Nurseries and families want a play kitchen for children from three years. It stands on the floor against a wall. It has a toy sink with a tap, two hob plates with three control knobs, an oven with a window, a cupboard, and three toy utensils kept within reach. Play is dry: nothing lights, heats or holds water.

Children open the doors, put toy pans inside, turn the knobs and lean on everything, daily for years. The kitchen stands indoors, is wiped with a damp cloth, and the floor round it is mopped. It travels flat-packed, and one adult builds it with ordinary hand tools. The maker needs 10,000 a year.

The maker is a toy and small-furniture works. It can saw, rout, turn, steam-bend, veneer, print, spray and dip. Its regular suppliers mould plastics, cast and press metal, bend wire, sew textiles and stock standard hardware.

| Need | Target or limit |
|---|---|
| Overall size | at most 600 wide, 400 deep, 760 mm high |
| Worktop height | 420 to 520 mm |
| Mass | at most 10.5 kg |
| Packing | every packed piece lies within 600 x 450 mm |
| Toy pan, 180 mm over its handles, 120 mm high | goes into sink, cupboard and oven |
| Doors | open at least 80 degrees, all at once |
| Gaps round the doors when shut, and along the hinge side at any angle | under 5 mm |
| Pull to open a door | at most 10 N, anywhere on its grip |
| Control knobs | turn without end and stay where left |
| Child leaning or kneeling | 200 N on worktop, sink floor and oven shelf |
| Pull on anything a child can grasp, kitchen held | 90 N (toy tension test) |
| Stability | upright on a 5 degree slope, doors open |
| Loose parts | none fits the 31.7 mm small-parts cylinder |

The designer's answer:

**What the brief comes down to**

Three cases size the kitchen: 200 N on a flat surface, 90 N on anything that sticks out, and a door pulled on after it has reached its stop. Mass and packing limit the boards.

**1. Two bays between three uprights**

The sink sits over the cupboard on the left, the hobs over the oven on the right. Three uprights stand 258 mm apart between base and worktop, so each bay is 249 mm wide inside. One wide bay would save the divider, but would double the worktop's span.

A one-piece back running up to form the splashback would be about 606 x 535 mm, too big to pack. The splashback is therefore a separate 535 x 265 mm board that laps 39 mm down behind the uprights. A thin back in grooves keeps the carcass square.

**2. 9 mm MDF**

MDF takes paint on faces and edges and stays flat in wide boards. Solid beech boards 308 mm deep would move with the seasons.
- The weakest strip of worktop is the 80 mm behind the sink. With 200 N in mid-span: 200 x 249 / 4 = 12,450 N mm, over 80 x 9² / 6 = 1,080 mm³, gives 11.5 MPa. At 6 mm it would be 26 MPa, about all that MDF bears.
- About 1.14 m² of 9 mm board at 750 kg/m³ weighs 7.7 kg. The back, beech parts and fittings add about 1.5 kg. At 12 mm the total would be 11.8 kg, over the limit.

**3. Shelf and sink floor rest in the uprights**

Both sit in housings 4 mm deep, so the load bears on wood and the screws only hold the joint together. The divider is housed on both faces, but at different heights, so 5 mm of board always remains. The sink's three walls reach the worktop's underside and support the edge of its opening. An apron closes the front.

**4. Beech legs keep the MDF off a mopped floor**

Four legs, 38 mm square and 70 mm high, each take one M6 bolt into a threaded insert. A dowel 10 mm off centre both ways stops the leg turning.

**5. The oven door opens sideways**

A drop-down door looks more like a real oven, but makes a step about 80 mm above the floor for a child to stand on. A side-hung door uses the same hinge as the cupboard.

The open right-hand cupboard door stands in the oven door's path. The oven door's free edge sweeps a 238 mm radius, and a 24 mm door knob clears it by about 2 mm. A 30 mm knob would be hit.

**6. A hinge that puts no load into a board's edge**

Each door stops at 90 degrees when steel meets steel 4.5 mm from the pivot. With 90 N at the middle of the oven handle the moment is 90 x 154.5 = 13.9 N m, so each of two hinges sees 13,900 / (2 x 4.5) = 1,540 N. A 4 mm pin set 4.5 mm deep in the MDF would press on it with 86 MPa and crush it.

Instead, a 1.5 mm steel clip grips each hinge-side corner. It turns on a pin fixed in a 2 mm steel bracket, and the pin's tip stands free in the door. One clip and one bracket serve all six corners.

The pivot is 8 mm from the upright and 4 mm inside the door's edge. The heel gap stays between 2.6 and 4 mm as the door swings.

The doors stand flush with the uprights. Set 1.5 mm further back, a half-open door would leave a mouth of about 5.5 mm in front of the heel. Flush, it is √(8² + 4.5²) - 4.5 = 4.7 mm. This costs the stop 1.5 mm of its arm, and thicker steel between door and upright would widen the mouth again. It also puts the pin only 4.5 mm from the bracket's front end, so the press tool must keep that end from bulging as the pin is clinched.

**7. Magnets hold the doors shut**

Each door has a 4 N magnetic catch. On the cupboard it is in line with the knob, so 4 N opens it. The oven catch acts 230 mm from the hinge, so a long handle centred on the door would need up to 27 N at its hinge-side foot. The handle therefore starts 110 mm from the hinge, where 4 x 230 / 110 = 8.4 N opens the door, and leaves 58 mm between its feet for the fingers. An ear on the oven shelf stops the heavier oven door.

**8. Knobs and taps turn on steel, held by felt**

A screw clamps a 7 x 10 mm steel sleeve to each control knob, and the sleeve turns in the 9 mm fascia. The 1 mm left over and a 2.5 mm recess squeeze a 4 mm felt washer to 3.5 mm. The sleeve sets the friction, not the tightness of the screw. A bare wood screw as axle would wear its hole and loosen as it turned.

The tap levers use the same felt on 20 mm sleeves sunk in the tap base.

**9. Utensils hang on pegs**

Three turned pegs at 80 mm pitch hold cord loops. A 90 N pull on the middle peg levers the splashback over the worktop's rear edge: 90 x (236 - 46) / (46 - 9) = 462 N, or 231 N on each of the two nearest screws. The right-hand peg is worse: 462 x 209 / 258 = 374 N on the outer screw. These screws are 3 x 35 mm, the longest in the carcass.

**Making**

- MDF boards: CNC routed, edges bored in a jig, eased and painted. Inside corners are rounded for the cutter. The sink walls are sawn.
- Legs and cleat: planed square beech, crosscut, bored, varnished.
- Knobs, pegs and nozzle: turned beech. The handle bar is cut from round stock.
- Tap base, handle blocks and utensils: routed beech, edges rounded in a sanding drum. The spout and the tap levers are routed plywood.
- Clips and brackets: pressed steel from progressive dies, nickel plated.
- Window: stamped from 2 mm PET sheet.
- Bought: screws, bolts, inserts, dowels, clinch pins, sleeves, washers, felt, catches with strikes, cord.

**Assembly**

1. The factory glues the sink, tap and handle, and fits window, clips, pins, catches, control knobs, hobs, cleat and leg inserts.
2. Screw the back to the divider, and the divider to the base.
3. Fit sink and oven shelf into the divider and screw them through it.
4. Add the left side and apron, then the fascia and right side.
5. Bolt on the legs.
6. Slide in each door with its brackets, swing it open, and screw the brackets to the upright.
7. Fit the worktop with its tap: two screws down into the left side, dowels in the divider, and a hidden cleat at the right.
8. Screw the pegs to the splashback and the splashback to the carcass.
9. Screw a wall bracket to the outside of each side and both brackets to the wall, then hang the utensils.

**Check against the brief**

- Size: met, 565 x 356 x 685 mm, measured over the wall brackets and to the oven handle.
- Worktop height: met, 468 mm.
- Mass: met by calculation, about 9.2 kg.
- Packing: met. The longest board is 535 mm and the deepest 383 mm.
- Pan: met. The sink is 208 x 228 mm, the open doorways leave over 210 mm (over 200 mm with the doors stayed at 85 degrees), and there is 142 mm above the oven shelf.
- Doors: met, 90 degrees, all at once, and still about 85 with the stays below. The 2 mm past the cupboard knob shrinks with hinge play: 0.1 mm at the pin, over the stop's 4.5 mm arm, takes about 1.5 mm of it. The stays must cure this too; at 85 degrees the knob clears by about 9 mm.
- Gaps: met when shut, 4 mm at most. On the hinge side the heel gap stays within 4 mm, and the mouth in front of it within 4.7 mm as drawn. That leaves 0.3 mm for pin play, board thickness and the bracket's bend and screw holes, whose tolerances must still be added up.
- Opening pull: met by calculation. The worst place is the hinge-side foot of the oven handle, with 4 x 230 / 110 = 8.4 N, which leaves room for a catch stronger than its nominal 4 N, up to 10 x 110 / 230 = 4.8 N. The catch's specification must set that limit.
- Control knobs: no end stop, so endless turning is met. Holding a setting is to be tested as the felt wears.
- 200 N: met by calculation. The worktop strip at 11.5 MPa is the worst.
- 90 N: **missed in part**. At the far end of the open oven door's handle the moment is 18 N m, about 2,000 N on each hinge, which would bend the brackets and draw their screws. The 1,540 N at the handle's middle may already do so. A free-standing kitchen would skid first, but one fixed to the wall can't. At the door's free edge it is 90 x 238 = 21,400 N mm, and the stop's short arm turns that into 21,400 / (2 x 4.5) = 2,380 N on each hinge. So a webbing stay must catch each door at about 85 degrees, clear of the pan, and the brackets must be bolted through the uprights. Pulling 70 mm from the oven door's hinge, the stay takes 21,400 / 70 = 306 N. Still to be worked out are its anchors in 9 mm board, a run that lets it fold away behind the shut door, and the size of the bolts. Tap levers of solid beech would have almost no margin across the grain (an estimated 6.8 MPa against about 7), so they are of plywood like the spout, and first samples must be pulled. So must the spout, where a forward pull puts about 500 N on each of the tap's two screws, the right-hand peg, with its 374 N on one screw, and the splashback's top corner, which puts up to 90 x (265 - 46) / (46 - 9) = 533 N on one screw.
- Slope: met. The mass centre is about 300 mm up and 130 mm behind the legs' front edge, so it tips beyond 20 degrees.
- Small parts: met for the loose utensils, 147 mm long. A peg, the nozzle, a cord loop or a magnetic catch would fit the cylinder if it came off, so nozzle, cords and catches must be pulled with 90 N as well.
- Building: takes a cross-head screwdriver and a 4 mm hex key, plus the tools for the wall's own screws. Whether one adult manages alone is to be tried.
- Cleaning: mopping is met, with the MDF 70 mm off the floor. The paint's resistance to wiping is to be tested.
- Daily use for years: not shown. Hinges and catches need an endurance test, like the felt.
- 10,000 a year: not shown. Routing and painting hours have to be worked out against the works' capacity.

One danger lies outside the targets. With no wall fixing, a level pull of about 90 x 130 / 468 = 25 N on the worktop tips the kitchen, and about 19 N on the spout does. A child could pull it over, so a 2 mm steel angle on the outside of each outer upright ties it to the wall, 390 mm above the floor. Against 90 N at the splashback's top they hold 90 x (685 - 130) / 390 = 128 N. If the pull is at one end, nearly all of this falls on one bracket, about 64 N across each of its two screws. The wall's screw sits 12 mm out from the side, and these two sit 16 mm from the side's rear edge, so each is also drawn outward with up to 128 x 12 / (2 x 16) = 48 N.

The screws into the wall must suit the wall, so the leaflet says which to buy, and that the kitchen is fixed before a child plays with it. Where a skirting board keeps the splashback off the wall, the leaflet has the gap behind the brackets packed.

The door stays and the bolts through the uprights are not in the model that follows. They hold up its release, as do the open tests above, pulls on the wall fixing, door stays, hinges and tap levers, and a measured opening force on the oven handle.

design.py (build123d, millimetres) builds the pieces and their assembly, and ends with product, the parts list, where each made piece names the folder of its shop programs. Its other words: bodies: what moves as one, the first standing still; joins: how the copies of a body hold; joints: a tree, each at 0 in the pose drawn; holds_by: the pair that keeps a setting, or hand, or load; loose: taken away before the rest moves; stops: copies that meet at the end of a range; order: each copy with the way it comes from, and how far; show: about six seconds of the product at work; in_place: wound, tied or threaded where it sits; carries: the load of its use; yearly: how many are made in a year; spec: the ratings, loads, sizes and flows of such a product. Part 1 of 2:

FILE: design.py
"""Wooden play kitchen: a sink over a two-door cupboard, hobs over an oven, and a splashback with three utensils."""
from build123d import *


# Boards and edges
T, BACK_T = 9, 3
EASE, SMALL_EASE, TOP_EASE = 1.5, 1, 2  # radii of the edges that a hand meets
DRUM_EASE = 0.8  # small routed pieces are rounded in the sanding drum
CORNER, BASE_CORNER, TOP_CORNER = 4, 2, 5
NOTCH_R = 3  # the cutter's radius in inside corners

# Carcass; heights count from the top of the base
WIDTH, DEPTH, HEIGHT = 525, 308, 380
BASE_LIP, TOP_LIP = 1, 5
OPENING = 295  # height of the door openings
LEG, LEG_H, LEG_X, LEG_Y = 38, 70, 226, 124
SHELF_Z, SHELF_SET = 148, 19
SPLASH_H, SPLASH_LAP, SPLASH_R = 265, 39, 28
BACK_SHOULDER, BACK_SET, PLAY = 335, 4, 0.5  # the back's tongues end below the splashback's screws
GROOVE_D = 4  # of the back's grooves, and of the housings that carry shelf and basin
SHELF_D, EAR_W = 245, 20  # the shelf, and its ear that stops the oven door
CLEAT, CLEAT_L, CLEAT_Y = 19, 160, -55  # holds the worktop's right end from below
ANCHOR_D, ANCHOR_W, ANCHOR_H, ANCHOR_Z = 35, 20, 40, 311  # wall bracket: its legs on the side and on the wall, its height and its middle

# Sink and hobs
SINK_W, SINK_D = 208, 228
SINK_LEDGE, TONGUE_SET = 7, 15  # floor behind the basin's rear wall, and where its tongues begin
APRON_H, APRON_PLAY = 82, 0.5
HOB_W, HOB_D, HOB_PITCH, HOB_Y = 96, 150, 124, 10

# Tap: a solid dummy, for dry play
TAP_Y, TAP_L, TAP_D, TAP_H, TAP_SHOULDER = 102, 82, 26, 26, 13
SPOUT_W, SPOUT_H, SPOUT_BACK, SPOUT_REACH = 22, 145, 6, 63
COLUMN, ARM, FOOT, FOOT_H = 16, 11, 24, 47
BEND_OUT, BEND_IN, FOOT_R = 14, 26, 3.5
NOZZLE_D, NOZZLE_H, NOZZLE_SET = 16, 8, 11
SPIGOT_D, SPIGOT_L = 8, 6
LEVER_L, LEVER_H, LEVER_HUB, LEVER_TIP = 60, 13, 15, 12
LEVER_X, LEVER_ANGLE = 20, 40
SEAT_D = 9.5  # for the axle's washer and head

# Doors
GAP, PIVOT_SET, END_FLOAT = 3, 4, 0.5
WINDOW_W, WINDOW_H, WINDOW_R, WINDOW_Z = 170, 146, 8, 130
PANE_T, PANE_LAP = 2, 14
CLIP_L, CLIP_H, CLIP_T = 18, 12, 1.5
CLIP_BACK, CLIP_SCREW_Z = 16, 9.5  # the clip's taller flange, on the door's inner face
BRACKET_L, BRACKET_W, BRACKET_H, BRACKET_T = 54, 14, 20, 2
BRACKET_TOP, STOP_H = 42, 10
BRACKET_SCREW_Y, BRACKET_SCREW_Z = (-9, 20), 9  # front and rear screw, from the bracket's middle and from its foot
PIN_D, PIN_L, PIN_ROOM = 4, 8, 5  # the pin, and the depth of its clearance hole in the door
CATCH_L, CATCH_D, CATCH_H, CATCH_BODY, CATCH_EAR = 42, 20, 16, 24, 2
CATCH_PITCH, CATCH_HOLE, CATCH_AXIS = 33, 6, 11
STRIKE_L, STRIKE_W, STRIKE_T, STRIKE_R = 44, 10, 2, 2

# Oven handle, door knobs (PULL) and control knobs
HANDLE_PITCH, HANDLE_MID, HANDLE_Z = 73, 154.5, 248  # the middle counts from the hinge; nearer to it the catch would be too hard to open
BAR_D, BAR_OUT, BAR_SOCKET = 16, 27, 8
BLOCK_W, BLOCK_H, BLOCK_L, BLOCK_R = 15, 22, 39, 5
PULL_D, PULL_HEAD, PULL_L, PULL_X = 34, 14, 24, 86  # short enough for the oven door to pass the open cupboard
PULL_NECK = 18
KNOB_D, KNOB_L, KNOB_R, KNOB_PITCH = 40, 18, 2, 80
INDEX_W, INDEX_D, INDEX_FROM = 2, 1.5, 3

# Pegs and utensils
PEG_D, PEG_HEAD, PEG_NECK, PEG_L = 15, 8, 12, 28
PEG_R, PEG_Z = 3, 236
TOOL_L, TOOL_T, GRIP_W, GRIP_R = 147, 8, 15, 5
WAIST_W, WAIST_Z, WAIST_R = 11, 77, 60
BLADE_W, BLADE_Z, TIP_W = 36, 116, 32
EYE_D, EYE_SET = 4, 8
SLOT_W, SLOT_L, SLOT_PITCH = 3.5, 29, 11
CORD_D, HANG_OUT, HANG_DROP, TWIST = 2, 16, 29, -50

# Fixings
TOP_SCREW_Y, APRON_SCREW_Z = 124, 342
BASE_SCREW_Y, BACK_SCREW_Z = (-90, 90), (80, 280)
SPLASH_SCREW_Z = 350
WALL_SCREW, HOB_SCREW, TAP_SCREW, CLEAT_UP, CLEAT_ACROSS = 40, 50, 30, 30, 55  # each side of the middle
SHELF_SCREW_Y, SINK_SCREW_Y = (-85, 60), (-90, 40)
FASCIA_DOWEL_Z, FASCIA_SCREW_Z = (20, 65), 42
ANCHOR_SCREW_Y, ANCHOR_SCREW_Z, ANCHOR_HOLE_X, ANCHOR_HOLE = 25, 12, 12, 5  # screws into the side, and the hole for the wall's own screw
LEG_DOWEL = 10  # offset of the dowel that keeps a leg from turning
DOWEL_D, DOWEL_L, DOWEL_FACE, DOWEL_EDGE = 4, 20, 6, 15  # and its holes' depths in a face and an edge
INSERT_D, INSERT_L, INSERT_HOLE = 10, 25, 8.5  # M6 screw-in insert
PILOT3, CLEAR3, HEAD3 = 2, 3.4, 6  # 3 mm wood screws
PILOT4, CLEAR4, HEAD4 = 2.8, 4.5, 8  # 4 mm wood screws
CLEAR6, HEAD6 = 6.6, 13.4  # ISO 10642 M6
SPLASH_PILOT, LONG_PILOT, SHORT_PILOT, AXLE_PILOT = 27, 17, 7, 15
SLEEVE_BORE, SLEEVE_D, SLEEVE_L, WASHER_T = 4.2, 7, 10, 0.8  # the journal of each knob
POST_L, POST_SEAT, POST_PILOT = 20, 9, 12  # a lever's longer sleeve, its socket in the tap base, and the pilot hole under it
FELT_D, FELT_T, FELT_SET = 14, 4, 3.5  # friction washer, free and as the sleeve sets it
RUN, WOOD_RUN, GLUE = 0.2, 0.3, 0.1  # running play in steel and in wood, and glue line, on the diameter
LEAD_IN, SPARE = 0.5, 0.5  # chamfer of a pin, and room under its end

FRONT, REAR = -DEPTH / 2, DEPTH / 2
BAY, SIDE_X = (WIDTH - 3 * T) / 2, (WIDTH - T) / 2
BAY_X, TOP_W, DECK_Z = SIDE_X / 2, WIDTH + 2 * TOP_LIP, LEG_H + T
FASCIA_H, WALL_H = HEIGHT - OPENING, HEIGHT - OPENING - T
GROOVE_W, HOUSING_W, HOUSED_W = BACK_T + PLAY, T + PLAY, BAY + 2 * GROOVE_D
GROOVE_X, GROOVE_Y, GROOVE_Z = WIDTH / 2 - T + GROOVE_D, REAR - BACK_SET - GROOVE_W / 2, BACK_SHOULDER + NOTCH_R
SPLASH_Z, FLOOR_D = HEIGHT - SPLASH_LAP, SINK_D + T + SINK_LEDGE
BACK_Y = GROOVE_Y - BACK_T / 2  # front face of the back
NOZZLE_Y = SPOUT_BACK - SPOUT_REACH + NOZZLE_SET
KNOB_GAP = SLEEVE_L - T  # under each knob and lever
FELT_SEAT = FELT_SET - KNOB_GAP  # depth of the felt's recess
CLIP_R, BRACKET_R = CLIP_T / 2, BRACKET_T / 2
PIVOT_OUT = T / 2 + CLIP_T + BRACKET_T  # from the upright: the clip lies flat on the bracket when the door is square open
PIVOT_X, PIVOT_Y = BAY / 2 - PIVOT_OUT, FRONT + T / 2  # x from the middle of a bay; the doors are flush with the uprights
BRACKET_Y, DOOR_Z = FRONT + BRACKET_L / 2, BRACKET_T + CLIP_T
DOOR_H, DOOR_W, OVEN_W = OPENING - 2 * DOOR_Z - END_FLOAT, PIVOT_X + PIVOT_SET - GAP / 2, PIVOT_X + PIVOT_SET + BAY / 2 - GAP
CATCH_Y = PIVOT_Y + T / 2 + STRIKE_T
PANE_W, PANE_H = WINDOW_W + 2 * PANE_LAP, WINDOW_H + 2 * PANE_LAP

PAIR = (-1, 1)
X, Y, Z = Vector(1, 0, 0), Vector(0, 1, 0), Vector(0, 0, 1)
ON_FLOOR, HANGING = (Align.CENTER, Align.CENTER, Align.MIN), (Align.CENTER, Align.CENTER, Align.MAX)
UPWARD = (Align.CENTER, Align.MIN)

LEGS = [(i * LEG_X, j * LEG_Y) for i in PAIR for j in PAIR]
UPRIGHTS = (-SIDE_X, 0, SIDE_X)
PIVOTS, REACHES = (-BAY_X - PIVOT_X, -BAY_X + PIVOT_X, BAY_X + PIVOT_X), (1, -1, -1)
BRACKET_PINS, BRACKET_HOLES = [i * (BRACKET_Y - PIVOT_Y) for i in PAIR], [i * y for y in BRACKET_SCREW_Y for i in PAIR]
BRACKET_SCREWS = [(BRACKET_Y + y, z) for z in (BRACKET_SCREW_Z, OPENING - BRACKET_SCREW_Z) for y in BRACKET_SCREW_Y]
ANCHOR_SCREWS = [(-ANCHOR_SCREW_Y, j * ANCHOR_SCREW_Z) for j in PAIR]  # from the wall, and from the bracket's middle
BASE_SCREWS = [(x, y, -T) for x in UPRIGHTS for y in BASE_SCREW_Y]
TOP_SCREWS = [(-SIDE_X, j * TOP_SCREW_Y, T) for j in PAIR]
HOBS = [BAY_X + i * HOB_PITCH / 2 for i in PAIR]
HOB_SCREWS = [(x, HOB_Y + j * HOB_SCREW, 0) for x in HOBS for j in PAIR]
TAP_SCREWS = [(-BAY_X + i * TAP_SCREW, TAP_Y, 0) for i in PAIR]
WALLS = [Pos(i * (SINK_W + T) / 2, FRONT + SINK_D / 2) * Rot(Z=90) for i in PAIR] + [Pos(0, FRONT + SINK_D + T / 2)]
WALL_SCREWS = [(wall * Pos(i * WALL_SCREW, 0)).position for wall in WALLS for i in PAIR]
SINK_HOUSING = (FRONT + TONGUE_SET - NOTCH_R, FRONT + FLOOR_D, OPENING + HOUSING_W / 2)  # from y, to y, at z
SHELF_HOUSING = (FRONT + SHELF_SET, FRONT + SHELF_SET + SHELF_D, SHELF_Z + PLAY / 2)
EAR_HOUSING = (PIVOT_Y + T / 2, *SHELF_HOUSING[1:])
SINK_SCREWS = [(T / 2, y, OPENING + T / 2) for y in SINK_SCREW_Y]
SHELF_SCREWS = [(-T / 2, y, SHELF_Z) for y in SHELF_SCREW_Y]
FASCIA_DOWELS = [(FRONT + T / 2, OPENING + z) for z in FASCIA_DOWEL_Z]
CLEAT_X, CLEAT_SCREWS = SIDE_X - (T + CLEAT) / 2, [(0, j * CLEAT_UP, -CLEAT) for j in PAIR]
RIGHT_SCREWS = [(T / 2, y, SHELF_Z) for y in SHELF_SCREW_Y] + [(T / 2, FRONT + T / 2, OPENING + FASCIA_SCREW_Z)]
RIGHT_SCREWS += [(T / 2, CLEAT_Y + j * CLEAT_ACROSS, HEIGHT - CLEAT / 2) for j in PAIR]
KNOBS = [i * KNOB_PITCH for i in (-1, 0, 1)]
PEGS = [(BAY_X + x, T, PEG_Z) for x in KNOBS]
SPLASH_SCREWS = [(x, T, SPLASH_SCREW_Z - SPLASH_Z) for x in UPRIGHTS]
EDGE_SCREWS = [(i * BAY_X, T, SPLASH_LAP + T / 2) for i in PAIR]  # through the splashback into the worktop
APRON_SCREWS = [(i * BAY_X, -T, APRON_SCREW_Z - HEIGHT) for i in PAIR]
CATCH_HOLES = [i * CATCH_PITCH / 2 for i in PAIR]
PANE_HOLES = [(i * (WINDOW_W + PANE_LAP) / 2, j * (WINDOW_H + PANE_LAP) / 2) for i in (-1, 0, 1) for j in (-1, 0, 1) if i or j]
HANDLE_X = [-HANDLE_MID + i * HANDLE_PITCH / 2 for i in PAIR]
DOOR_STRIKE_Z, OVEN_STRIKE_X = OPENING - CATCH_AXIS - DOOR_Z, CATCH_AXIS - BAY / 2 - PIVOT_X


def facing(point, out):
    """The place of a screw or hole at a point of a face that looks toward out."""
    return Plane(point, z_dir=out).location


def bore(points, out, d, depth=None):
    with Locations([facing(p, out) for p in points]):
        Hole(d / 2, depth)


def countersink(points, out, d=CLEAR3, head=HEAD3):
    with Locations([facing(p, out) for p in points]):
        CounterSinkHole(d / 2, head / 2, counter_sink_angle=90)


def rims(part, axis, ends=(0, -1)):
    """The edges of the first and last faces along an axis."""
    faces = part.faces().filter_by(axis).sort_by(axis)
    return [edge for end in ends for edge in faces[end].edges()]


def make_base():
    with BuildPart() as base:
        with BuildSketch():
            with Locations((0, -BASE_LIP / 2)):
                RectangleRounded(WIDTH + 2 * BASE_LIP, DEPTH + BASE_LIP, BASE_CORNER)
        extrude(amount=-T)
        fillet(rims(base, Axis.Z, [0]), EASE)
        with BuildSketch():
            with Locations((0, GROOVE_Y)):
                SlotCenterToCenter(2 * GROOVE_X, GROOVE_W)
        extrude(amount=-GROOVE_D, mode=Mode.SUBTRACT)
        countersink(BASE_SCREWS, -Z)
        countersink(LEGS, Z, CLEAR6, HEAD6)
        bore([(x + LEG_DOWEL, y + LEG_DOWEL, -T) for x, y in LEGS], -Z, DOWEL_D, DOWEL_FACE)
    return base.part


def make_leg():
    with BuildPart() as leg:
        with BuildSketch():
            RectangleRounded(LEG, LEG, EASE)
        extrude(amount=-LEG_H)
        bore([(0, 0)], Z, INSERT_HOLE, INSERT_L + SPARE)
        bore([(LEG_DOWEL, LEG_DOWEL)], Z, DOWEL_D, DOWEL_EDGE)
    return leg.part


def housing(face, start, end, z):
    """The groove for a level board in an upright's +x (1) or -x (-1) face."""
    with BuildPart() as groove:
        with BuildSketch(Plane.YZ.offset(face * T / 2)):
            with Locations(((start + end) / 2, z)):
                SlotCenterToCenter(end - start, HOUSING_W)
        extrude(amount=-face * GROOVE_D)
    return groove.part


def upright(hinge_face):
    """A board that stands between base and worktop, screwed from below; one face takes a door's brackets."""
    with BuildPart() as board:
        Box(T, DEPTH, HEIGHT, align=ON_FLOOR)
        fillet(board.edges().filter_by(Axis.Z).group_by(Axis.Y)[0], EASE)
        bore([(0, y, 0) for y in BASE_SCREW_Y], -Z, PILOT3, LONG_PILOT)
        bore([(0, REAR, SPLASH_SCREW_Z)], Y, PILOT3, SPLASH_PILOT)
        bore([(hinge_face * T / 2, y, z) for y, z in BRACKET_SCREWS], X, PILOT3, SHORT_PILOT)
    return board.part


def side(inward):
    with BuildPart() as board:
        add(upright(inward))
        with BuildSketch(Plane.YZ.offset(inward * T / 2)):
            with Locations((GROOVE_Y, 0)):
                SlotCenterToCenter(2 * GROOVE_Z, GROOVE_W, rotation=90)
        extrude(amount=-inward * GROOVE_D, mode=Mode.SUBTRACT)
        bore([(-inward * T / 2, REAR + T + y, ANCHOR_Z + z) for y, z in ANCHOR_SCREWS], X, PILOT3, SHORT_PILOT)
    return board.part


def make_left_side():
    with BuildPart() as board:
        add(side(1))
        add(housing(1, *SINK_HOUSING), mode=Mode.SUBTRACT)
        bore([(0, j * TOP_SCREW_Y, HEIGHT) for j in PAIR], Z, PILOT3, LONG_PILOT)
        bore([(0, FRONT, APRON_SCREW_Z)], -Y, PILOT3, LONG_PILOT)
    return board.part


def make_right_side():
    with BuildPart() as board:
        add(side(-1))
        add(housing(-1, *SHELF_HOUSING), mode=Mode.SUBTRACT)
        bore([(-T / 2, y, z) for y, z in FASCIA_DOWELS], X, DOWEL_D, DOWEL_FACE)
        countersink(RIGHT_SCREWS, X)
    return board.part


def make_divider():
    with BuildPart() as board:
        add(upright(-1))
        with BuildSketch(Plane.YZ):  # the back passes behind it; its top reaches the splashback
            with Locations((REAR, 0)):
                RectangleRounded(2 * (REAR - BACK_Y), 2 * SPLASH_Z, NOTCH_R)
        extrude(amount=T / 2, both=True, mode=Mode.SUBTRACT)
        add([housing(-1, *SINK_HOUSING), housing(1, *EAR_HOUSING)], mode=Mode.SUBTRACT)
        countersink(SINK_SCREWS, X)
        countersink(SHELF_SCREWS, -X)
        bore([(T / 2, y, z) for y, z in FASCIA_DOWELS], X, DOWEL_D, DOWEL_FACE)
        bore([(0, j * TOP_SCREW_Y, HEIGHT) for j in PAIR], Z, DOWEL_D, DOWEL_EDGE)
        bore([(0, FRONT, APRON_SCREW_Z)] + [(0, BACK_Y, z) for z in BACK_SCREW_Z], Y, PILOT3, LONG_PILOT)
        bore([(T / 2, CATCH_Y + CATCH_HOLE, DOOR_Z + HANDLE_Z + z) for z in CATCH_HOLES], X, PILOT3, SHORT_PILOT)
    return board.part


def make_back():
    with BuildPart() as back:
        with BuildSketch(Plane.XZ):
            with Locations((0, PLAY - GROOVE_D)):
                Rectangle(2 * (GROOVE_X - PLAY), HEIGHT + GROOVE_D - 2 * PLAY, align=UPWARD)
            with Locations([(x, HEIGHT) for x in UPRIGHTS]):
                RectangleRounded(T + 2 * PLAY, 2 * (HEIGHT - BACK_SHOULDER), NOTCH_R, mode=Mode.SUBTRACT)
        extrude(amount=-BACK_T)
        countersink([(0, BACK_T, z) for z in BACK_SCREW_Z], Y)
    return back.part


def make_shelf():
    left, ear, ear_y, (front, rear) = -HOUSED_W / 2, EAR_W - BAY / 2, EAR_HOUSING[0], SHELF_HOUSING[:2]
    with BuildPart() as shelf:
        with BuildSketch() as plan:
            Polygon((left, ear_y), (ear, ear_y), (ear, front), (-left, front), (-left, rear), (left, rear), align=None)
            fillet(plan.vertices(), CORNER)
        extrude(amount=T / 2, both=True)
        fillet(rims(shelf, Axis.Z), EASE)
        bore([(i * left, y, 0) for i in PAIR for y in SHELF_SCREW_Y], X, PILOT3, LONG_PILOT + GROOVE_D)
    return shelf.part


def make_fascia():
    with BuildPart() as fascia:
        with BuildSketch(Plane.XZ):
            Rectangle(BAY, FASCIA_H, align=UPWARD)
        extrude(amount=-T)
        with Locations([facing((x, 0, FASCIA_H / 2), -Y) for x in KNOBS]):
            CounterBoreHole((SLEEVE_D + WOOD_RUN) / 2, (FELT_D + PLAY) / 2, FELT_SEAT)
        bore([(i * BAY / 2, T / 2, z) for i in PAIR for z in FASCIA_DOWEL_Z], X, DOWEL_D, DOWEL_EDGE)
        bore([(BAY / 2, T / 2, FASCIA_SCREW_Z)], X, PILOT3, LONG_PILOT)
    return fascia.part


def make_cleat():
    with BuildPart() as cleat:
        Box(CLEAT, CLEAT_L, CLEAT, align=HANGING)
        fillet(cleat.edges().filter_by(Axis.Y), EASE)
        countersink(CLEAT_SCREWS, -Z)
        bore([(CLEAT / 2, j * CLEAT_ACROSS, -CLEAT / 2) for j in PAIR], X, PILOT3)
    return cleat.part


def make_worktop():
    with BuildPart() as top:
        with BuildSketch() as plan:
            with Locations((0, -T / 2)):
                Rectangle(TOP_W, DEPTH + T)
            fillet(plan.vertices().group_by(Axis.Y)[0], TOP_CORNER)
            with Locations((-BAY_X, FRONT)):
                RectangleRounded(SINK_W, 2 * SINK_D, NOTCH_R, mode=Mode.SUBTRACT)
        extrude(amount=T)
        fillet(rims(top, Axis.Z), TOP_EASE)
        countersink(TOP_SCREWS, Z)
        countersink(HOB_SCREWS, -Z)
        countersink(TAP_SCREWS, -Z, CLEAR4, HEAD4)
        bore([(0, j * TOP_SCREW_Y) for j in PAIR], -Z, DOWEL_D, DOWEL_FACE)
        bore([(CLEAT_X, CLEAT_Y + y) for x, y, z in CLEAT_SCREWS], -Z, PILOT3, SHORT_PILOT)
        bore([(x, REAR, T / 2) for x, y, z in EDGE_SCREWS], Y, PILOT3, LONG_PILOT)
    return top.part


def make_splashback():
    with BuildPart() as board:
        with BuildSketch(Plane.XZ) as face:
            Rectangle(TOP_W, SPLASH_H, align=UPWARD)
            fillet(face.vertices().group_by(Axis.Y)[-1], SPLASH_R)
            fillet(face.vertices().group_by(Axis.Y)[0], CORNER)
        extrude(amount=-T)
        fillet(rims(board, Axis.Y), EASE)
        countersink(SPLASH_SCREWS + EDGE_SCREWS, Y)
        countersink(PEGS, Y, CLEAR4, HEAD4)
    return board.part

def make_apron():
    with BuildPart() as apron:
        with BuildSketch(Plane.XZ) as face:
            Rectangle(BAY + 2 * T, APRON_H, align=(Align.CENTER, Align.MAX))
            Rectangle(SINK_W - 2 * APRON_PLAY, T, align=UPWARD)
            fillet(face.vertices().group_by(Axis.Y)[0], CORNER)
            fillet(face.vertices().group_by(Axis.Y)[-2].sort_by(Axis.X)[1:3], TOP_EASE)
        extrude(amount=T)
        fillet(rims(apron, Axis.Y, [0]), EASE)
        countersink(APRON_SCREWS, -Y)
    return apron.part


def make_basin_floor():
    with BuildPart() as floor:
        with BuildSketch():
            with Locations((0, FRONT)):
                Rectangle(HOUSED_W, FLOOR_D, align=UPWARD)
            with Locations([(i * BAY_X, FRONT) for i in PAIR]):  # the housings stop short of the front
                RectangleRounded(T, 2 * TONGUE_SET, NOTCH_R, mode=Mode.SUBTRACT)
        extrude(amount=T)
        countersink(WALL_SCREWS, -Z)
        bore([(i * (PIVOT_X - PULL_X) + x, CATCH_Y + CATCH_HOLE) for i in PAIR for x in CATCH_HOLES], -Z, PILOT3, SHORT_PILOT)
        bore([(HOUSED_W / 2, y, T / 2) for y in SINK_SCREW_Y], X, PILOT3, LONG_PILOT + GROOVE_D)
    return floor.part


def make_basin_wall():
    with BuildPart() as wall:
        Box(SINK_D, T, WALL_H, align=ON_FLOOR)
        bore([(i * WALL_SCREW, 0) for i in PAIR], -Z, PILOT3, LONG_PILOT)
    return wall.part


def make_hob():
    with BuildPart() as hob:
        with BuildSketch():
            RectangleRounded(HOB_W, HOB_D, CORNER)
        extrude(amount=T)
        fillet(rims(hob, Axis.Z, [-1]), EASE)
        bore([(0, j * HOB_SCREW) for j in PAIR], -Z, PILOT3, SHORT_PILOT)
    return hob.part

def make_tap_base():
    with BuildPart() as block:
        with BuildSketch(Plane.XZ) as face:
            Rectangle(TAP_L, TAP_H, align=UPWARD)
            fillet(face.vertices().group_by(Axis.Y)[-1], TAP_SHOULDER)
        extrude(amount=TAP_D / 2, both=True)
        fillet(rims(block, Axis.Y), DRUM_EASE)
        with Locations((0, SPOUT_BACK)):  # housing for the spout
            Box(SPOUT_W + 2 * GLUE, TAP_D, TAP_H, align=(Align.CENTER, Align.MAX, Align.MIN), mode=Mode.SUBTRACT)
        bore([(i * TAP_SCREW, 0) for i in PAIR], -Z, PILOT4, LONG_PILOT)
        with Locations([(i * LEVER_X, 0, TAP_H) for i in PAIR]):
            Hole((FELT_D + PLAY) / 2, FELT_SEAT)
            CounterBoreHole(PILOT4 / 2, (SLEEVE_D + GLUE) / 2, POST_SEAT, POST_SEAT + POST_PILOT)
    return block.part


def make_spout():
    back, front, tip = SPOUT_BACK, SPOUT_BACK - COLUMN, SPOUT_BACK - SPOUT_REACH
    corners = [((back, 0), 0), ((back, SPOUT_H), BEND_OUT), ((tip, SPOUT_H), EASE), ((tip, SPOUT_H - ARM), EASE),
               ((front, SPOUT_H - ARM), BEND_IN), ((front, FOOT_H), FOOT_R), ((back - FOOT, FOOT_H), FOOT_R), ((back - FOOT, 0), 0)]
    with BuildPart() as spout:
        with BuildSketch(Plane.YZ) as profile:
            Polygon(*[point for point, r in corners], align=None)
            for point, r in corners[1:-1]:
                fillet(profile.vertices().sort_by_distance(point)[0], r)
        extrude(amount=SPOUT_W / 2, both=True)
        fillet(rims(spout, Axis.X), DRUM_EASE)
        bore([(0, NOZZLE_Y, SPOUT_H - ARM)], -Z, SPIGOT_D, SPIGOT_L + SPARE)
    return spout.part


def make_lever():
    with BuildPart() as lever:
        with BuildSketch() as plan:
            Polygon((0, -LEVER_HUB / 2), (LEVER_L, -LEVER_TIP / 2), (LEVER_L, LEVER_TIP / 2), (0, LEVER_HUB / 2), align=None)
            fillet(plan.vertices().group_by(Axis.X)[-1], CORNER)
            with BuildLine():
                hub = CenterArc((0, 0), LEVER_HUB / 2, 90, 180)
                Line(hub @ 1, hub @ 0)
            make_face()
        extrude(amount=LEVER_H)
        fillet(rims(lever, Axis.Z, [-1]), EASE)
        with Locations((0, 0, LEVER_H)):
            CounterBoreHole((SLEEVE_D + WOOD_RUN) / 2, SEAT_D / 2, LEVER_H + KNOB_GAP + POST_SEAT - POST_L)
    return lever.part


def mushroom(d, head, neck, length, under, crown):
    """A turned head with rounded edges on a neck that stands on z = 0."""
    with BuildPart() as body:
        with BuildSketch(Plane.XZ) as half:
            Rectangle(neck / 2, length, align=Align.MIN)
            with Locations((0, length - head)):
                Rectangle(d / 2, head, align=Align.MIN)
            fillet(half.vertices().sort_by_distance((d / 2, length - head))[0], under)
            fillet(half.vertices().sort_by_distance((d / 2, length))[0], crown)
        revolve(axis=Axis.Z)
    return body.part


def make_nozzle():
    return mushroom(NOZZLE_D, NOZZLE_H, SPIGOT_D - GLUE, SPIGOT_L + NOZZLE_H, SMALL_EASE, SMALL_EASE)


def make_peg():
    with BuildPart() as peg:
        add(mushroom(PEG_D, PEG_HEAD, PEG_NECK, PEG_L, SMALL_EASE, PEG_R))
        bore([(0, 0)], -Z, PILOT4, LONG_PILOT)
    return peg.part


def make_door_knob():
    with BuildPart() as knob:
        add(mushroom(PULL_D, PULL_HEAD, PULL_NECK, PULL_L, EASE, KNOB_R))
        bore([(0, 0)], -Z, PILOT4, LONG_PILOT)
    return knob.part


def make_control_knob():
    with BuildPart() as knob:
        Cylinder(KNOB_D / 2, KNOB_L, align=ON_FLOOR)
        fillet(rims(knob, Axis.Z), KNOB_R)
        with BuildSketch(Plane.XY.offset(KNOB_L)):  # index line
            SlotCenterPoint((0, KNOB_D / 2), (0, INDEX_FROM), INDEX_W)
        extrude(amount=-INDEX_D, mode=Mode.SUBTRACT)
        bore([(0, 0)], -Z, PILOT4, AXLE_PILOT)
    return knob.part


def door(width, reach, window=False):
    """A leaf about its pivot axis; it reaches toward +x (1) or -x (-1)."""
    with BuildPart() as leaf:
        with BuildSketch(Plane.XZ):
            with Locations((reach * (width / 2 - PIVOT_SET), 0)):
                Rectangle(width, DOOR_H, align=UPWARD)
                if window:
                    with Locations((0, WINDOW_Z)):
                        RectangleRounded(WINDOW_W, WINDOW_H, WINDOW_R, mode=Mode.SUBTRACT)
        extrude(amount=T / 2, both=True)
        fillet(rims(leaf, Axis.Y), EASE)
        bore([(0, 0, 0), (0, 0, DOOR_H)], Z, CLEAR4, PIN_ROOM)
        bore([(reach * CLIP_L / 2, T / 2, z) for z in (CLIP_SCREW_Z, DOOR_H - CLIP_SCREW_Z)], Y, PILOT3, SHORT_PILOT)
    return leaf.part


def cupboard_door(reach):
    with BuildPart() as leaf:
        add(door(DOOR_W, reach))
        countersink([(reach * PULL_X, T / 2, DOOR_H / 2)], Y, CLEAR4, HEAD4)
        bore([(reach * PULL_X + x, T / 2, DOOR_STRIKE_Z) for x in CATCH_HOLES], Y, PILOT3, SHORT_PILOT)
    return leaf.part


def make_left_door():
    return cupboard_door(1)


def make_right_door():
    return cupboard_door(-1)


def make_oven_door():
    with BuildPart() as leaf:
        add(door(OVEN_W, -1, window=True))
        countersink([(x, T / 2, HANDLE_Z) for x in HANDLE_X], Y, CLEAR4, HEAD4)
        bore([(x - PIVOT_X, T / 2, WINDOW_Z + z) for x, z in PANE_HOLES], Y, PILOT3, SHORT_PILOT)
        bore([(OVEN_STRIKE_X, T / 2, HANDLE_Z + z) for z in CATCH_HOLES], Y, PILOT3, SHORT_PILOT)
    return leaf.part


def make_pane():
    with BuildPart() as pane:
        with BuildSketch():
            RectangleRounded(PANE_W, PANE_H, WINDOW_R)
        extrude(amount=PANE_T)
        bore(PANE_HOLES, Z, CLEAR3)
    return pane.part


def make_handle_block():
    with BuildPart() as block:
        with BuildSketch(Plane.YZ) as face:
            Rectangle(BLOCK_L, BLOCK_H, align=(Align.MAX, Align.CENTER))
            fillet(face.vertices().group_by(Axis.X)[0], BLOCK_R)
        extrude(amount=BLOCK_W / 2, both=True)
        fillet(rims(block, Axis.X), DRUM_EASE)
        bore([(BLOCK_W / 2, -BAR_OUT, 0)], X, BAR_D, BAR_SOCKET)
        bore([(0, 0, 0)], Y, PILOT4, LONG_PILOT)
    return block.part


def make_handle_bar():
    with BuildPart() as bar:
        Cylinder((BAR_D - GLUE) / 2, HANDLE_PITCH - BLOCK_W + 2 * (BAR_SOCKET - SPARE), rotation=(0, 90, 0))
    return bar.part


def make_hinge_clip():
    """Pushed over a door's corner and screwed from inside. Either hole of its web runs on the pin, so it serves both hands."""
    with BuildPart() as clip:
        with BuildSketch(Plane.YZ) as channel:
            with Locations((0, -CLIP_T)):
                Rectangle(T + 2 * CLIP_T, CLIP_BACK, align=UPWARD)
            Rectangle(T, CLIP_BACK, align=UPWARD, mode=Mode.SUBTRACT)
            fillet(channel.vertices().group_by(Axis.Y)[1], CLIP_R)
            fillet(channel.vertices().group_by(Axis.Y)[0], CLIP_R + CLIP_T)
        extrude(amount=CLIP_L / 2 + PIVOT_SET, both=True)
        with BuildSketch(Plane.XZ.offset(T / 2 - CLIP_R)):  # the front flange ends at the pins
            Rectangle(2 * CLIP_L, 2 * CLIP_BACK)
            RectangleRounded(CLIP_L, 2 * (CLIP_H - CLIP_T), EASE, mode=Mode.SUBTRACT)
        extrude(amount=T, mode=Mode.SUBTRACT)
        fillet(clip.edges().filter_by(Axis.Y).group_by(Axis.Z)[-1], EASE)
        fillet([clip.edges().filter_by(Axis.Z).group_by(Axis.X)[end].sort_by(Axis.Y)[0] for end in (0, -1)], EASE)
        bore([(i * CLIP_L / 2, 0) for i in PAIR], Z, PIN_D + RUN)
        bore([(0, T / 2, CLIP_SCREW_Z)], Y, CLEAR3, CLIP_T)
    return clip.part


def make_hinge_bracket():
    """An angle screwed to the upright; the low end of its leg stops the open door. Pin and screw holes are mirrored, so it serves both hands."""
    half = [(BRACKET_L / 2, -BRACKET_H), (BRACKET_L / 2, STOP_H), (BRACKET_TOP / 2, BRACKET_H)]
    with BuildPart() as bracket:
        with BuildSketch(Plane.YZ) as angle:
            with Locations((PIVOT_OUT, 0)):
                Rectangle(BRACKET_W, BRACKET_H, align=(Align.MAX, Align.MIN))
            with Locations((PIVOT_OUT - BRACKET_T, BRACKET_T)):
                Rectangle(BRACKET_W, BRACKET_H, align=(Align.MAX, Align.MIN), mode=Mode.SUBTRACT)
            fillet(angle.vertices().sort_by_distance((PIVOT_OUT - BRACKET_T, BRACKET_T))[0], BRACKET_R)
            fillet(angle.vertices().sort_by_distance((PIVOT_OUT, 0))[0], BRACKET_R + BRACKET_T)
        extrude(amount=BRACKET_L / 2, both=True)
        with BuildSketch(Plane.XZ) as leg:
            Polygon(*half, *[(-x, z) for x, z in reversed(half)], align=None)
            fillet(leg.vertices(), EASE)
        extrude(amount=BRACKET_W, both=True, mode=Mode.INTERSECT)
        fillet(bracket.edges().filter_by(Axis.Z).group_by(Axis.Y)[0], EASE)
        bore([(x, 0) for x in BRACKET_PINS], Z, PIN_D)
        bore([(x, 0, BRACKET_SCREW_Z) for x in BRACKET_HOLES], Y, CLEAR3)
    return bracket.part


def make_wall_bracket():
    """An angle on the outside of a side, in line with the splashback's rear. Its halves are mirrored, so it serves both hands."""
    with BuildPart() as bracket:
        with BuildSketch() as angle:
            Rectangle(ANCHOR_W, ANCHOR_D, align=(Align.MIN, Align.MAX))
            with Locations((BRACKET_T, -BRACKET_T)):
                Rectangle(ANCHOR_W, ANCHOR_D, align=(Align.MIN, Align.MAX), mode=Mode.SUBTRACT)
            fillet(angle.vertices().sort_by_distance((BRACKET_T, -BRACKET_T))[0], BRACKET_R)
            fillet(angle.vertices().sort_by_distance((0, 0))[0], BRACKET_R + BRACKET_T)
        extrude(amount=ANCHOR_H / 2, both=True)
        fillet(bracket.edges().filter_by(Axis.Y).group_by(Axis.X)[-1], CORNER)
        fillet(bracket.edges().filter_by(Axis.X).group_by(Axis.Y)[0], CORNER)
        bore([(0, y, z) for y, z in ANCHOR_SCREWS], X, CLEAR3)
        bore([(ANCHOR_HOLE_X, 0, 0)], Y, ANCHOR_HOLE)
    return bracket.part


def make_pivot_pin():
    with BuildPart() as pin:
        Cylinder(PIN_D / 2, PIN_L, align=ON_FLOOR)
        chamfer(rims(pin, Axis.Z, [-1]), LEAD_IN)
    return pin.part


def make_strike():
    with BuildPart() as strike:
        with BuildSketch():
            RectangleRounded(STRIKE_L, STRIKE_W, STRIKE_R)
        extrude(amount=STRIKE_T)
        bore([(x, 0) for x in CATCH_HOLES], Z, CLEAR3)
    return strike.part


def utensil(tip_r, belly_r, slots=()):
    """A waisted grip and a blade, hanging from the eye."""
    half = [((GRIP_W / 2, 0), GRIP_R), ((WAIST_W / 2, -WAIST_Z), WAIST_R), ((BLADE_W / 2, -BLADE_Z), belly_r), ((TIP_W / 2, -TOOL_L), tip_r)]
    corners = half + [((-x, z), r) for (x, z), r in reversed(half)]
    with BuildPart() as tool:
        with BuildSketch(Plane.XZ.shift_origin((0, 0, EYE_SET))) as face:
            Polygon(*[point for point, r in corners], align=None)
            for point, r in corners:
                fillet(face.vertices().sort_by_distance(point)[0], r)
            for x in slots:
                with Locations((x, -TOOL_L)):
                    SlotOverall(2 * SLOT_L, SLOT_W, rotation=90, mode=Mode.SUBTRACT)
        extrude(amount=TOOL_T / 2, both=True)
        fillet(rims(tool, Axis.Y), DRUM_EASE)
        bore([(0, 0, 0)], Y, EYE_D)
    return tool.part


def make_fork():
    return utensil(tip_r=3, belly_r=70, slots=[i * SLOT_PITCH / 2 for i in PAIR])


def make_spoon():
    return utensil(tip_r=16, belly_r=50)


def make_spatula():
    return utensil(tip_r=4, belly_r=70)


def make_cord_loop():
    """Lies on a peg's neck, wide enough to pass its head, and runs through a utensil's eye."""
    r, top = (PEG_D + CORD_D) / 2 + 0.3, (PEG_NECK + CORD_D) / 2
    across, eye = X.rotate(Axis.Z, TWIST + 90), Vector(0, 0, (EYE_D - CORD_D) / 2 - HANG_DROP)
    back, front = eye + across * TOOL_T / 2, eye - across * TOOL_T / 2
    with BuildPart() as loop:
        with BuildLine() as path:
            bight = ThreePointArc((-r, 0, top - r), (0, 0, top), (r, 0, top - r))
            down = Spline(bight @ 1, back + (across + Z) * CORD_D, tangents=(-Z, -Z))
            TangentArc(down @ 1, back, tangent=-Z)
            Line(back, front)
            turn = TangentArc(front, front + (Z - across) * CORD_D, tangent=-across)
            Spline(turn @ 1, bight @ 0, tangents=(Z, Z))
        for strand in path.edges():
            with BuildSketch(Plane(strand @ 0, z_dir=strand % 0)):
                Circle(CORD_D / 2)
            sweep(path=strand)
        with Locations((0, 0, top + CORD_D)):  # the knot and its ends
            Cylinder(1.1 * CORD_D, 2.2 * CORD_D)
            fillet(rims(loop, Axis.Z, [-1]), 1)
        for i, lean in ((-1, -10), (1, 35)):
            with Locations((i * 0.55 * CORD_D, 0, top + CORD_D)):
                Cylinder(CORD_D / 2, 11, rotation=(0, lean, 0), align=ON_FLOOR)
    return loop.part


def make_catch():
    """Its pole plates look toward -y; the magnet is shut in the housing."""
    corner = (Align.CENTER, Align.MIN, Align.MIN)
    with BuildPart() as catch:
        with Locations((0, 1)):
            Box(CATCH_L, CATCH_D - 1, CATCH_EAR, align=corner)
            Box(CATCH_BODY, CATCH_D - 1, CATCH_H, align=corner)
        with Locations([(0, 0, CATCH_AXIS + 3 * i - 0.5) for i in PAIR]):
            Box(CATCH_BODY - 4, 1, 1, align=corner)
        bore([(x, CATCH_HOLE) for x in CATCH_HOLES], Z, CLEAR3)
    return catch.part


def make_dowel():
    with BuildPart() as dowel:
        with Locations((0, 0, -DOWEL_FACE)):
            Cylinder(DOWEL_D / 2, DOWEL_L, align=ON_FLOOR)
        chamfer(rims(dowel, Axis.Z), LEAD_IN)
    return dowel.part


def make_ring(bore_d, d, thickness):
    with BuildPart() as ring:
        Cylinder(d / 2, thickness, align=ON_FLOOR)
        Hole(bore_d / 2)
    return ring.part


def make_screw(d, length, head, pan=False):
    """A countersunk or pan-head screw with a cross recess."""
    top = 0.83 * d if pan else 0
    crown = [(0.33 * head, top), (head / 2, 0.48 * d), (head / 2, 0), (d / 2, 0)] if pan else [(head / 2, 0), (d / 2, (d - head) / 2)]
    with BuildPart() as screw:
        with BuildSketch(Plane.XZ):
            Polygon((0, top), *crown, (d / 2, d - length), (d / 10, -length), (0, -length), align=None)
        revolve(axis=Axis.Z)
        with Locations((0, 0, top)):
            for angle in (0, 90):
                Box(d, d / 4, d / 3, rotation=(0, 0, angle), align=HANGING, mode=Mode.SUBTRACT)
    return screw.part


def make_bolt():
    with BuildPart() as bolt:
        Cylinder(3, 30, align=HANGING)
        Cone(3, HEAD6 / 2, HEAD6 / 2 - 3, align=HANGING)
        with BuildSketch():
            RegularPolygon(2, 6, major_radius=False)
        extrude(amount=-2.5, mode=Mode.SUBTRACT)
    return bolt.part


if __name__ == "__main__":
    leg, wall, hob, lever, peg, loop = make_leg(), make_basin_wall(), make_hob(), make_lever(), make_peg(), make_cord_loop()
    knob, door_knob, block = make_control_knob(), make_door_knob(), make_handle_block()
    clip, bracket, pin, strike, catch = make_hinge_clip(), make_hinge_bracket(), make_pivot_pin(), make_strike(), make_catch()
    dowel, bolt, insert = make_dowel(), make_bolt(), make_ring(6, INSERT_D, INSERT_L)
    long_screw, short_screw, stout_screw = make_screw(3, 25, HEAD3), make_screw(3, 15, HEAD3), make_screw(4, 25, HEAD4)
    splash_screw, plate_screw, axle = make_screw(3, 35, HEAD3), make_screw(3, 8, 5.7, pan=True), make_screw(3.9, 25, 7.4, pan=True)
    washer, felt, sleeve = make_ring(4.3, 9, WASHER_T), make_ring(SLEEVE_D + PLAY, FELT_D, FELT_T), make_ring(SLEEVE_BORE, SLEEVE_D, SLEEVE_L)
    post, post_screw = make_ring(SLEEVE_BORE, SLEEVE_D, POST_L), make_screw(3.9, 32, 7.4, pan=True)

    deck = Pos(0, 0, DECK_Z)
    top, back = deck * Pos(0, 0, HEIGHT), deck * Pos(0, BACK_Y, 0)
    legs = [Pos(x, y, LEG_H) for x, y in LEGS]
    basin, fascia = deck * Pos(-BAY_X, 0, OPENING), deck * Pos(BAY_X, FRONT, OPENING)
    apron, splash, tap = top * Pos(-BAY_X, FRONT, 0), deck * Pos(0, REAR, SPLASH_Z), top * Pos(-BAY_X, TAP_Y, T)
    levers = [tap * Pos(i * LEVER_X, 0, TAP_H) * Rot(Z=-90 + i * (90 - LEVER_ANGLE)) for i in PAIR]
    knobs = [fascia * Pos(x, 0, FASCIA_H / 2) * Rot(X=90) for x in KNOBS]
    axles, posts = [p * Pos(0, 0, KNOB_GAP) * Rot(X=180) for p in knobs], [p * Pos(0, 0, -POST_SEAT) for p in levers]
    cleat = top * Pos(CLEAT_X, CLEAT_Y)

    doors = [deck * Pos(x, PIVOT_Y, DOOR_Z) for x in PIVOTS]
    oven, cupboard = doors[2], list(zip(doors[:2], REACHES))
    clips = [p * Pos(i * CLIP_L / 2, 0, z) * Rot(Y=turn) for p, i in zip(doors, REACHES) for z, turn in ((0, 0), (DOOR_H, 180))]
    pivots = [(deck * Pos(x, PIVOT_Y, z), i, turn) for x, i in zip(PIVOTS, REACHES) for z, turn in ((0, 0), (OPENING, 180))]
    brackets = [p * Pos(0, BRACKET_Y - PIVOT_Y) * Rot(X=turn) * Rot(Z=90 * i) for p, i, turn in pivots]
    anchor, anchors = make_wall_bracket(), [deck * Pos(i * WIDTH / 2, REAR + T, ANCHOR_Z) * Rot(Y=turn) for i, turn in zip(PAIR, (180, 0))]
    pane = oven * Pos(-PIVOT_X, T / 2, WINDOW_Z) * Rot(X=-90)
    strikes = [p * Pos(i * PULL_X, T / 2, DOOR_STRIKE_Z) * Rot(X=-90) for p, i in cupboard] + [oven * Pos(OVEN_STRIKE_X, T / 2, HANDLE_Z) * Rot(-90, 0, 90)]
    catches = [basin * Pos(i * (PIVOT_X - PULL_X), CATCH_Y, 0) * Rot(Y=180) for i in PAIR] + [deck * Pos(T / 2, CATCH_Y, DOOR_Z + HANDLE_Z) * Rot(Y=90)]
    hooks = [splash * Pos(x, -HANG_OUT, z) for x, y, z in PEGS]
    hanging = Pos(0, 0, -HANG_DROP) * Rot(Z=TWIST)

    assembly = Compound(children=[
        deck * make_base(),  # Base-1
        *[p * leg for p in legs],  # Leg
        deck * Pos(-SIDE_X, 0) * make_left_side(),  # Left side-1
        deck * Pos(SIDE_X, 0) * make_right_side(),  # Right side-1
        deck * make_divider(),  # Divider-1
        back * make_back(),  # Back-1
        deck * Pos(BAY_X, 0, SHELF_Z) * make_shelf(),  # Oven shelf-1
        fascia * make_fascia(),  # Fascia-1
        top * make_worktop(),  # Worktop-1
        cleat * make_cleat(),  # Cleat-1
        splash * make_splashback(),  # Splashback-1
        apron * make_apron(),  # Apron-1
        basin * make_basin_floor(),  # Basin floor-1
        *[basin * Pos(0, 0, T) * p * wall for p in WALLS],  # Basin wall
        *[top * Pos(x, HOB_Y, T) * hob for x in HOBS],  # Hob
        tap * make_tap_base(),  # Tap base-1
        tap * make_spout(),  # Spout-1
        tap * facing((0, NOZZLE_Y, SPOUT_H - ARM + SPIGOT_L), -Z) * make_nozzle(),  # Nozzle-1
        *[p * Pos(0, 0, KNOB_GAP) * lever for p in levers],  # Tap lever
        *[p * Pos(0, 0, KNOB_GAP) * knob for p in knobs],  # Control knob
        doors[0] * make_left_door(),  # Left door-1
        doors[1] * make_right_door(),  # Right door-1
        oven * make_oven_door(),  # Oven door-1
        *[p * facing((i * PULL_X, -T / 2, DOOR_H / 2), -Y) * door_knob for p, i in cupboard],  # Door knob
        pane * make_pane(),  # Window pane-1
        *[oven * Pos(x, -T / 2, HANDLE_Z) * Rot(Y=turn) * block for x, turn in zip(HANDLE_X, (0, 180))],  # Handle block
        oven * Pos(-HANDLE_MID, -T / 2 - BAR_OUT, HANDLE_Z) * make_handle_bar(),  # Handle bar-1
        *[p * clip for p in clips],  # Hinge clip
        *[p * bracket for p in brackets],  # Hinge bracket
        *[p * anchor for p in anchors],  # Wall bracket
        *[p * Rot(X=turn) * pin for p, i, turn in pivots],  # Pivot pin

        *[p * strike for p in strikes],  # Strike
        *[p * catch for p in catches],  # Magnetic catch
        *[splash * facing((x, 0, z), -Y) * peg for x, y, z in PEGS],  # Peg
        hooks[0] * hanging * make_fork(),  # Fork-1
        hooks[1] * hanging * make_spoon(),  # Spoon-1
        hooks[2] * hanging * make_spatula(),  # Spatula-1
        *[p * loop for p in hooks],  # Cord loop
        *[p * Pos(0, 0, -INSERT_L) * insert for p in legs],  # Leg insert
        *[p * Pos(0, 0, T) * bolt for p in legs],  # Leg bolt
        *[p * facing((LEG_DOWEL, LEG_DOWEL), -Z) * dowel for p in legs],  # Dowel
        *[deck * facing((BAY_X + i * BAY / 2, y, z), -i * X) * dowel for i in PAIR for y, z in FASCIA_DOWELS],  # Dowel
        *[top * facing((0, j * TOP_SCREW_Y), -Z) * dowel for j in PAIR],  # Dowel
        *[basin * facing(p, -Z) * long_screw for p in WALL_SCREWS],  # Long screw
        *[deck * facing(p, -Z) * long_screw for p in BASE_SCREWS],  # Long screw
        *[apron * facing(p, -Y) * long_screw for p in APRON_SCREWS],  # Long screw
        *[top * facing(p, Z) * long_screw for p in TOP_SCREWS],  # Long screw
        *[splash * facing(p, Y) * long_screw for p in EDGE_SCREWS],  # Long screw
        *[deck * facing(p, X) * long_screw for p in SINK_SCREWS],  # Long screw
        *[deck * facing(p, -X) * long_screw for p in SHELF_SCREWS],  # Long screw
        *[deck * Pos(SIDE_X, 0) * facing(p, X) * long_screw for p in RIGHT_SCREWS],  # Long screw
        *[cleat * facing(p, -Z) * long_screw for p in CLEAT_SCREWS],  # Long screw
        *[splash * facing(p, Y) * splash_screw for p in SPLASH_SCREWS],  # Splash screw
        *[back * facing((0, BACK_T, z), Y) * short_screw for z in BACK_SCREW_Z],  # Short screw
        *[top * facing(p, -Z) * short_screw for p in HOB_SCREWS],  # Short screw
        *[p * facing((i * PULL_X, T / 2, DOOR_H / 2), Y) * stout_screw for p, i in cupboard],  # Stout screw
        *[oven * facing((x, T / 2, HANDLE_Z), Y) * stout_screw for x in HANDLE_X],  # Stout screw
        *[top * facing(p, -Z) * stout_screw for p in TAP_SCREWS],  # Stout screw
        *[splash * facing(p, Y) * stout_screw for p in PEGS],  # Stout screw
        *[p * Pos(x, 0, STRIKE_T) * plate_screw for p in strikes for x in CATCH_HOLES],  # Plate screw
        *[pane * Pos(x, y, PANE_T) * plate_screw for x, y in PANE_HOLES],  # Plate screw
        *[p * Pos(x, CATCH_HOLE, CATCH_EAR) * plate_screw for p in catches for x in CATCH_HOLES],  # Plate screw
        *[p * facing((0, T / 2 + CLIP_T, CLIP_SCREW_Z), Y) * plate_screw for p in clips],  # Plate screw
        *[deck * facing((x - i * (PIVOT_OUT - BRACKET_T), y, z), i * X) * plate_screw for x, i in zip(PIVOTS, REACHES) for y, z in BRACKET_SCREWS],  # Plate screw
        *[p * facing((BRACKET_T, y, z), X) * plate_screw for p in anchors for y, z in ANCHOR_SCREWS],  # Plate screw
        *[p * Pos(0, 0, -FELT_SEAT) * felt for p in knobs + levers],  # Felt washer
        *[p * sleeve for p in axles],  # Axle sleeve
        *[p * Pos(0, 0, SLEEVE_L) * washer for p in axles],  # Knob washer
        *[p * Pos(0, 0, SLEEVE_L + WASHER_T) * axle for p in axles],  # Axle screw
        *[p * post for p in posts],  # Lever sleeve
        *[p * Pos(0, 0, POST_L) * washer for p in posts],  # Knob washer
        *[p * Pos(0, 0, POST_L + WASHER_T) * post_screw for p in posts],  # Lever screw
    ])


def copies(name, *numbers):
    return [f"{name}-{n}" for n in numbers]


def run(name, first, last):
    return copies(name, *range(first, last + 1))


def put(names, way=None, travel=30):
    return {"put": names} if way is None else {"put": names, "from": list(way), "travel": travel}


def group(name, *steps):
    return {"group": name, "steps": list(steps)}


def door_steps(n, name):
    """Clips and strike of door n."""
    return [put([f"{name}-1"]), put([f"Hinge clip-{2 * n - 1}"], -Z), put([f"Hinge clip-{2 * n}"], Z), put([f"Strike-{n}"], Y),
            put(copies("Plate screw", 2 * n - 1, 2 * n, 2 * n + 19, 2 * n + 20), Y)]


def door_parts(n, name):
    return [copy for step in door_steps(n, name) for copy in step["put"]]


def bracket_steps(n):
    """The two brackets of door n get their pins and are slipped into its clips."""
    return [step for k, way in ((2 * n - 1, -Z), (2 * n, Z))
            for step in (group(f"pivot {k}", put([f"Hinge bracket-{k}"]), put([f"Pivot pin-{k}"], way)), put([f"@pivot {k}"], way))]


def axle_steps(kind, count, washers, way):
    return [put(names, way) for names in (run(f"{kind} sleeve", 1, count), washers, run(f"{kind} screw", 1, count))]


DOOR_OPEN = 90
LEVER_RANGE = [-96.5, 56]  # from the splashback to the spout
DOORS = ["Left door", "Right door", "Oven door"]
UTENSILS, OFF_PEG = ["Fork", "Spoon", "Spatula"], -Y.rotate(Axis.X, -20)  # lifted forward over the peg's head
STONE, WHITE, GREY, SILVER = "#dcdad3 paint", "#f7f7f7 paint", "#b2b3b3 paint", "#d2d3d6 paint"
MADE = [("MDF", STONE, ["Base", "Left side", "Right side", "Divider", "Back", "Oven shelf", "Fascia", "Worktop", "Left door", "Right door", "Oven door"]),
        ("MDF", WHITE, ["Apron", "Basin floor", "Basin wall"]), ("MDF", GREY, ["Splashback"]), ("MDF", SILVER, ["Hob"]),
        ("beech", SILVER, ["Tap base", "Nozzle"]), ("plywood", SILVER, ["Spout", "Tap lever"]),
        ("beech", "beech", ["Leg", "Control knob", "Door knob", "Handle block", "Handle bar", "Peg", "Cleat", *UTENSILS]),
        ("steel DC01", "nickel", ["Hinge clip", "Hinge bracket", "Wall bracket"]), ("PET", "clear", ["Window pane"])]

product = {
    "name": "Wooden play kitchen",
    "yearly": 10000,
    "pieces": {
        **{name: {"folder": name.lower().replace(" ", "_"), "material": material, "finish": finish} for material, finish, names in MADE for name in names},
        "Magnetic catch": {"bought": "magnetic cabinet catch 4 N", "material": "ABS", "finish": "white plastic", "grams": 12},
        "Strike": {"bought": "strike plate 44 x 10 x 2, sold with the catch", "material": "steel DC01", "finish": "nickel", "grams": 6.5},
        # The pin's head sinks flush into the bracket as it is pressed, and is not drawn
        "Pivot pin": {"bought": "self-clinching flush-head pin 4 x 8, hardened steel", "material": "bolt steel 23MnB4", "finish": "zinc steel", "grams": 0.9},
        "Cord loop": {"bought": "cotton cord 2 mm, knotted", "material": "fabric", "finish": "#ece6da fabric", "grams": 0.3},
        "Dowel": {"bought": "fluted beech dowel 4 x 20", "material": "beech", "finish": "beech", "grams": 0.2},  # drawn without flutes
        # The insert is drawn without the key socket that drives it
        "Leg insert": {"bought": "screw-in insert for wood M6 x 25", "material": "zinc", "finish": "zinc steel", "grams": 6,
                       "threads": [{"male": True, "d": INSERT_D, "pitch": -2.5, "from": [0, 0, INSERT_L], "to": [0, 0, 0]},
                                   {"male": False, "d": 6, "pitch": 1, "from": [0, 0, INSERT_L], "to": [0, 0, 0]}]},
        "Leg bolt": {"bought": "ISO10642 M6x30", "finish": "zinc steel"},
        "Long screw": {"bought": "WOOD 3x25"},
        "Short screw": {"bought": "WOOD 3x15"},
        "Stout screw": {"bought": "WOOD 4x25"},
        "Plate screw": {"bought": "TAPPING 3x8"},
        "Splash screw": {"bought": "WOOD 3x35"},
        "Axle screw": {"bought": "TAPPING 3.9x25"},
        "Axle sleeve": {"bought": "steel spacer sleeve 4.2 x 7 x 10", "material": "free-cutting steel 11SMnPb30", "finish": "zinc steel", "grams": 2},
        "Lever screw": {"bought": "TAPPING 3.9x32"},
        "Lever sleeve": {"bought": "steel spacer sleeve 4.2 x 7 x 20", "material": "free-cutting steel 11SMnPb30", "finish": "zinc steel", "grams": 4},
        "Knob washer": {"bought": "ISO7089 M4"},
        "Felt washer": {"bought": "hard wool felt washer 7.5 x 14 x 4", "material": "felt", "finish": "#dcdad3 fabric", "grams": 0.2},  # drawn free; squeezed by an eighth
    },
    "bodies": {
        "carcass": ["Base-1"],
        "left door": door_parts(1, "Left door") + ["Door knob-1", "Stout screw-1"],
        "right door": door_parts(2, "Right door") + ["Door knob-2", "Stout screw-2"],
        "oven door": door_parts(3, "Oven door") + ["Window pane-1", "Handle bar-1", *run("Handle block", 1, 2), *run("Stout screw", 3, 4), *run("Plate screw", 7, 14)],
        **{f"knob {n}": [f"{name}-{n}" for name in ("Control knob", "Axle sleeve", "Knob washer", "Axle screw")] for n in (1, 2, 3)},
        **{f"lever {n}": [f"Tap lever-{n}"] for n in (1, 2)},
        **{name.lower(): [f"{name}-1", f"Cord loop-{n}"] for n, name in enumerate(UTENSILS, 1)},
    },
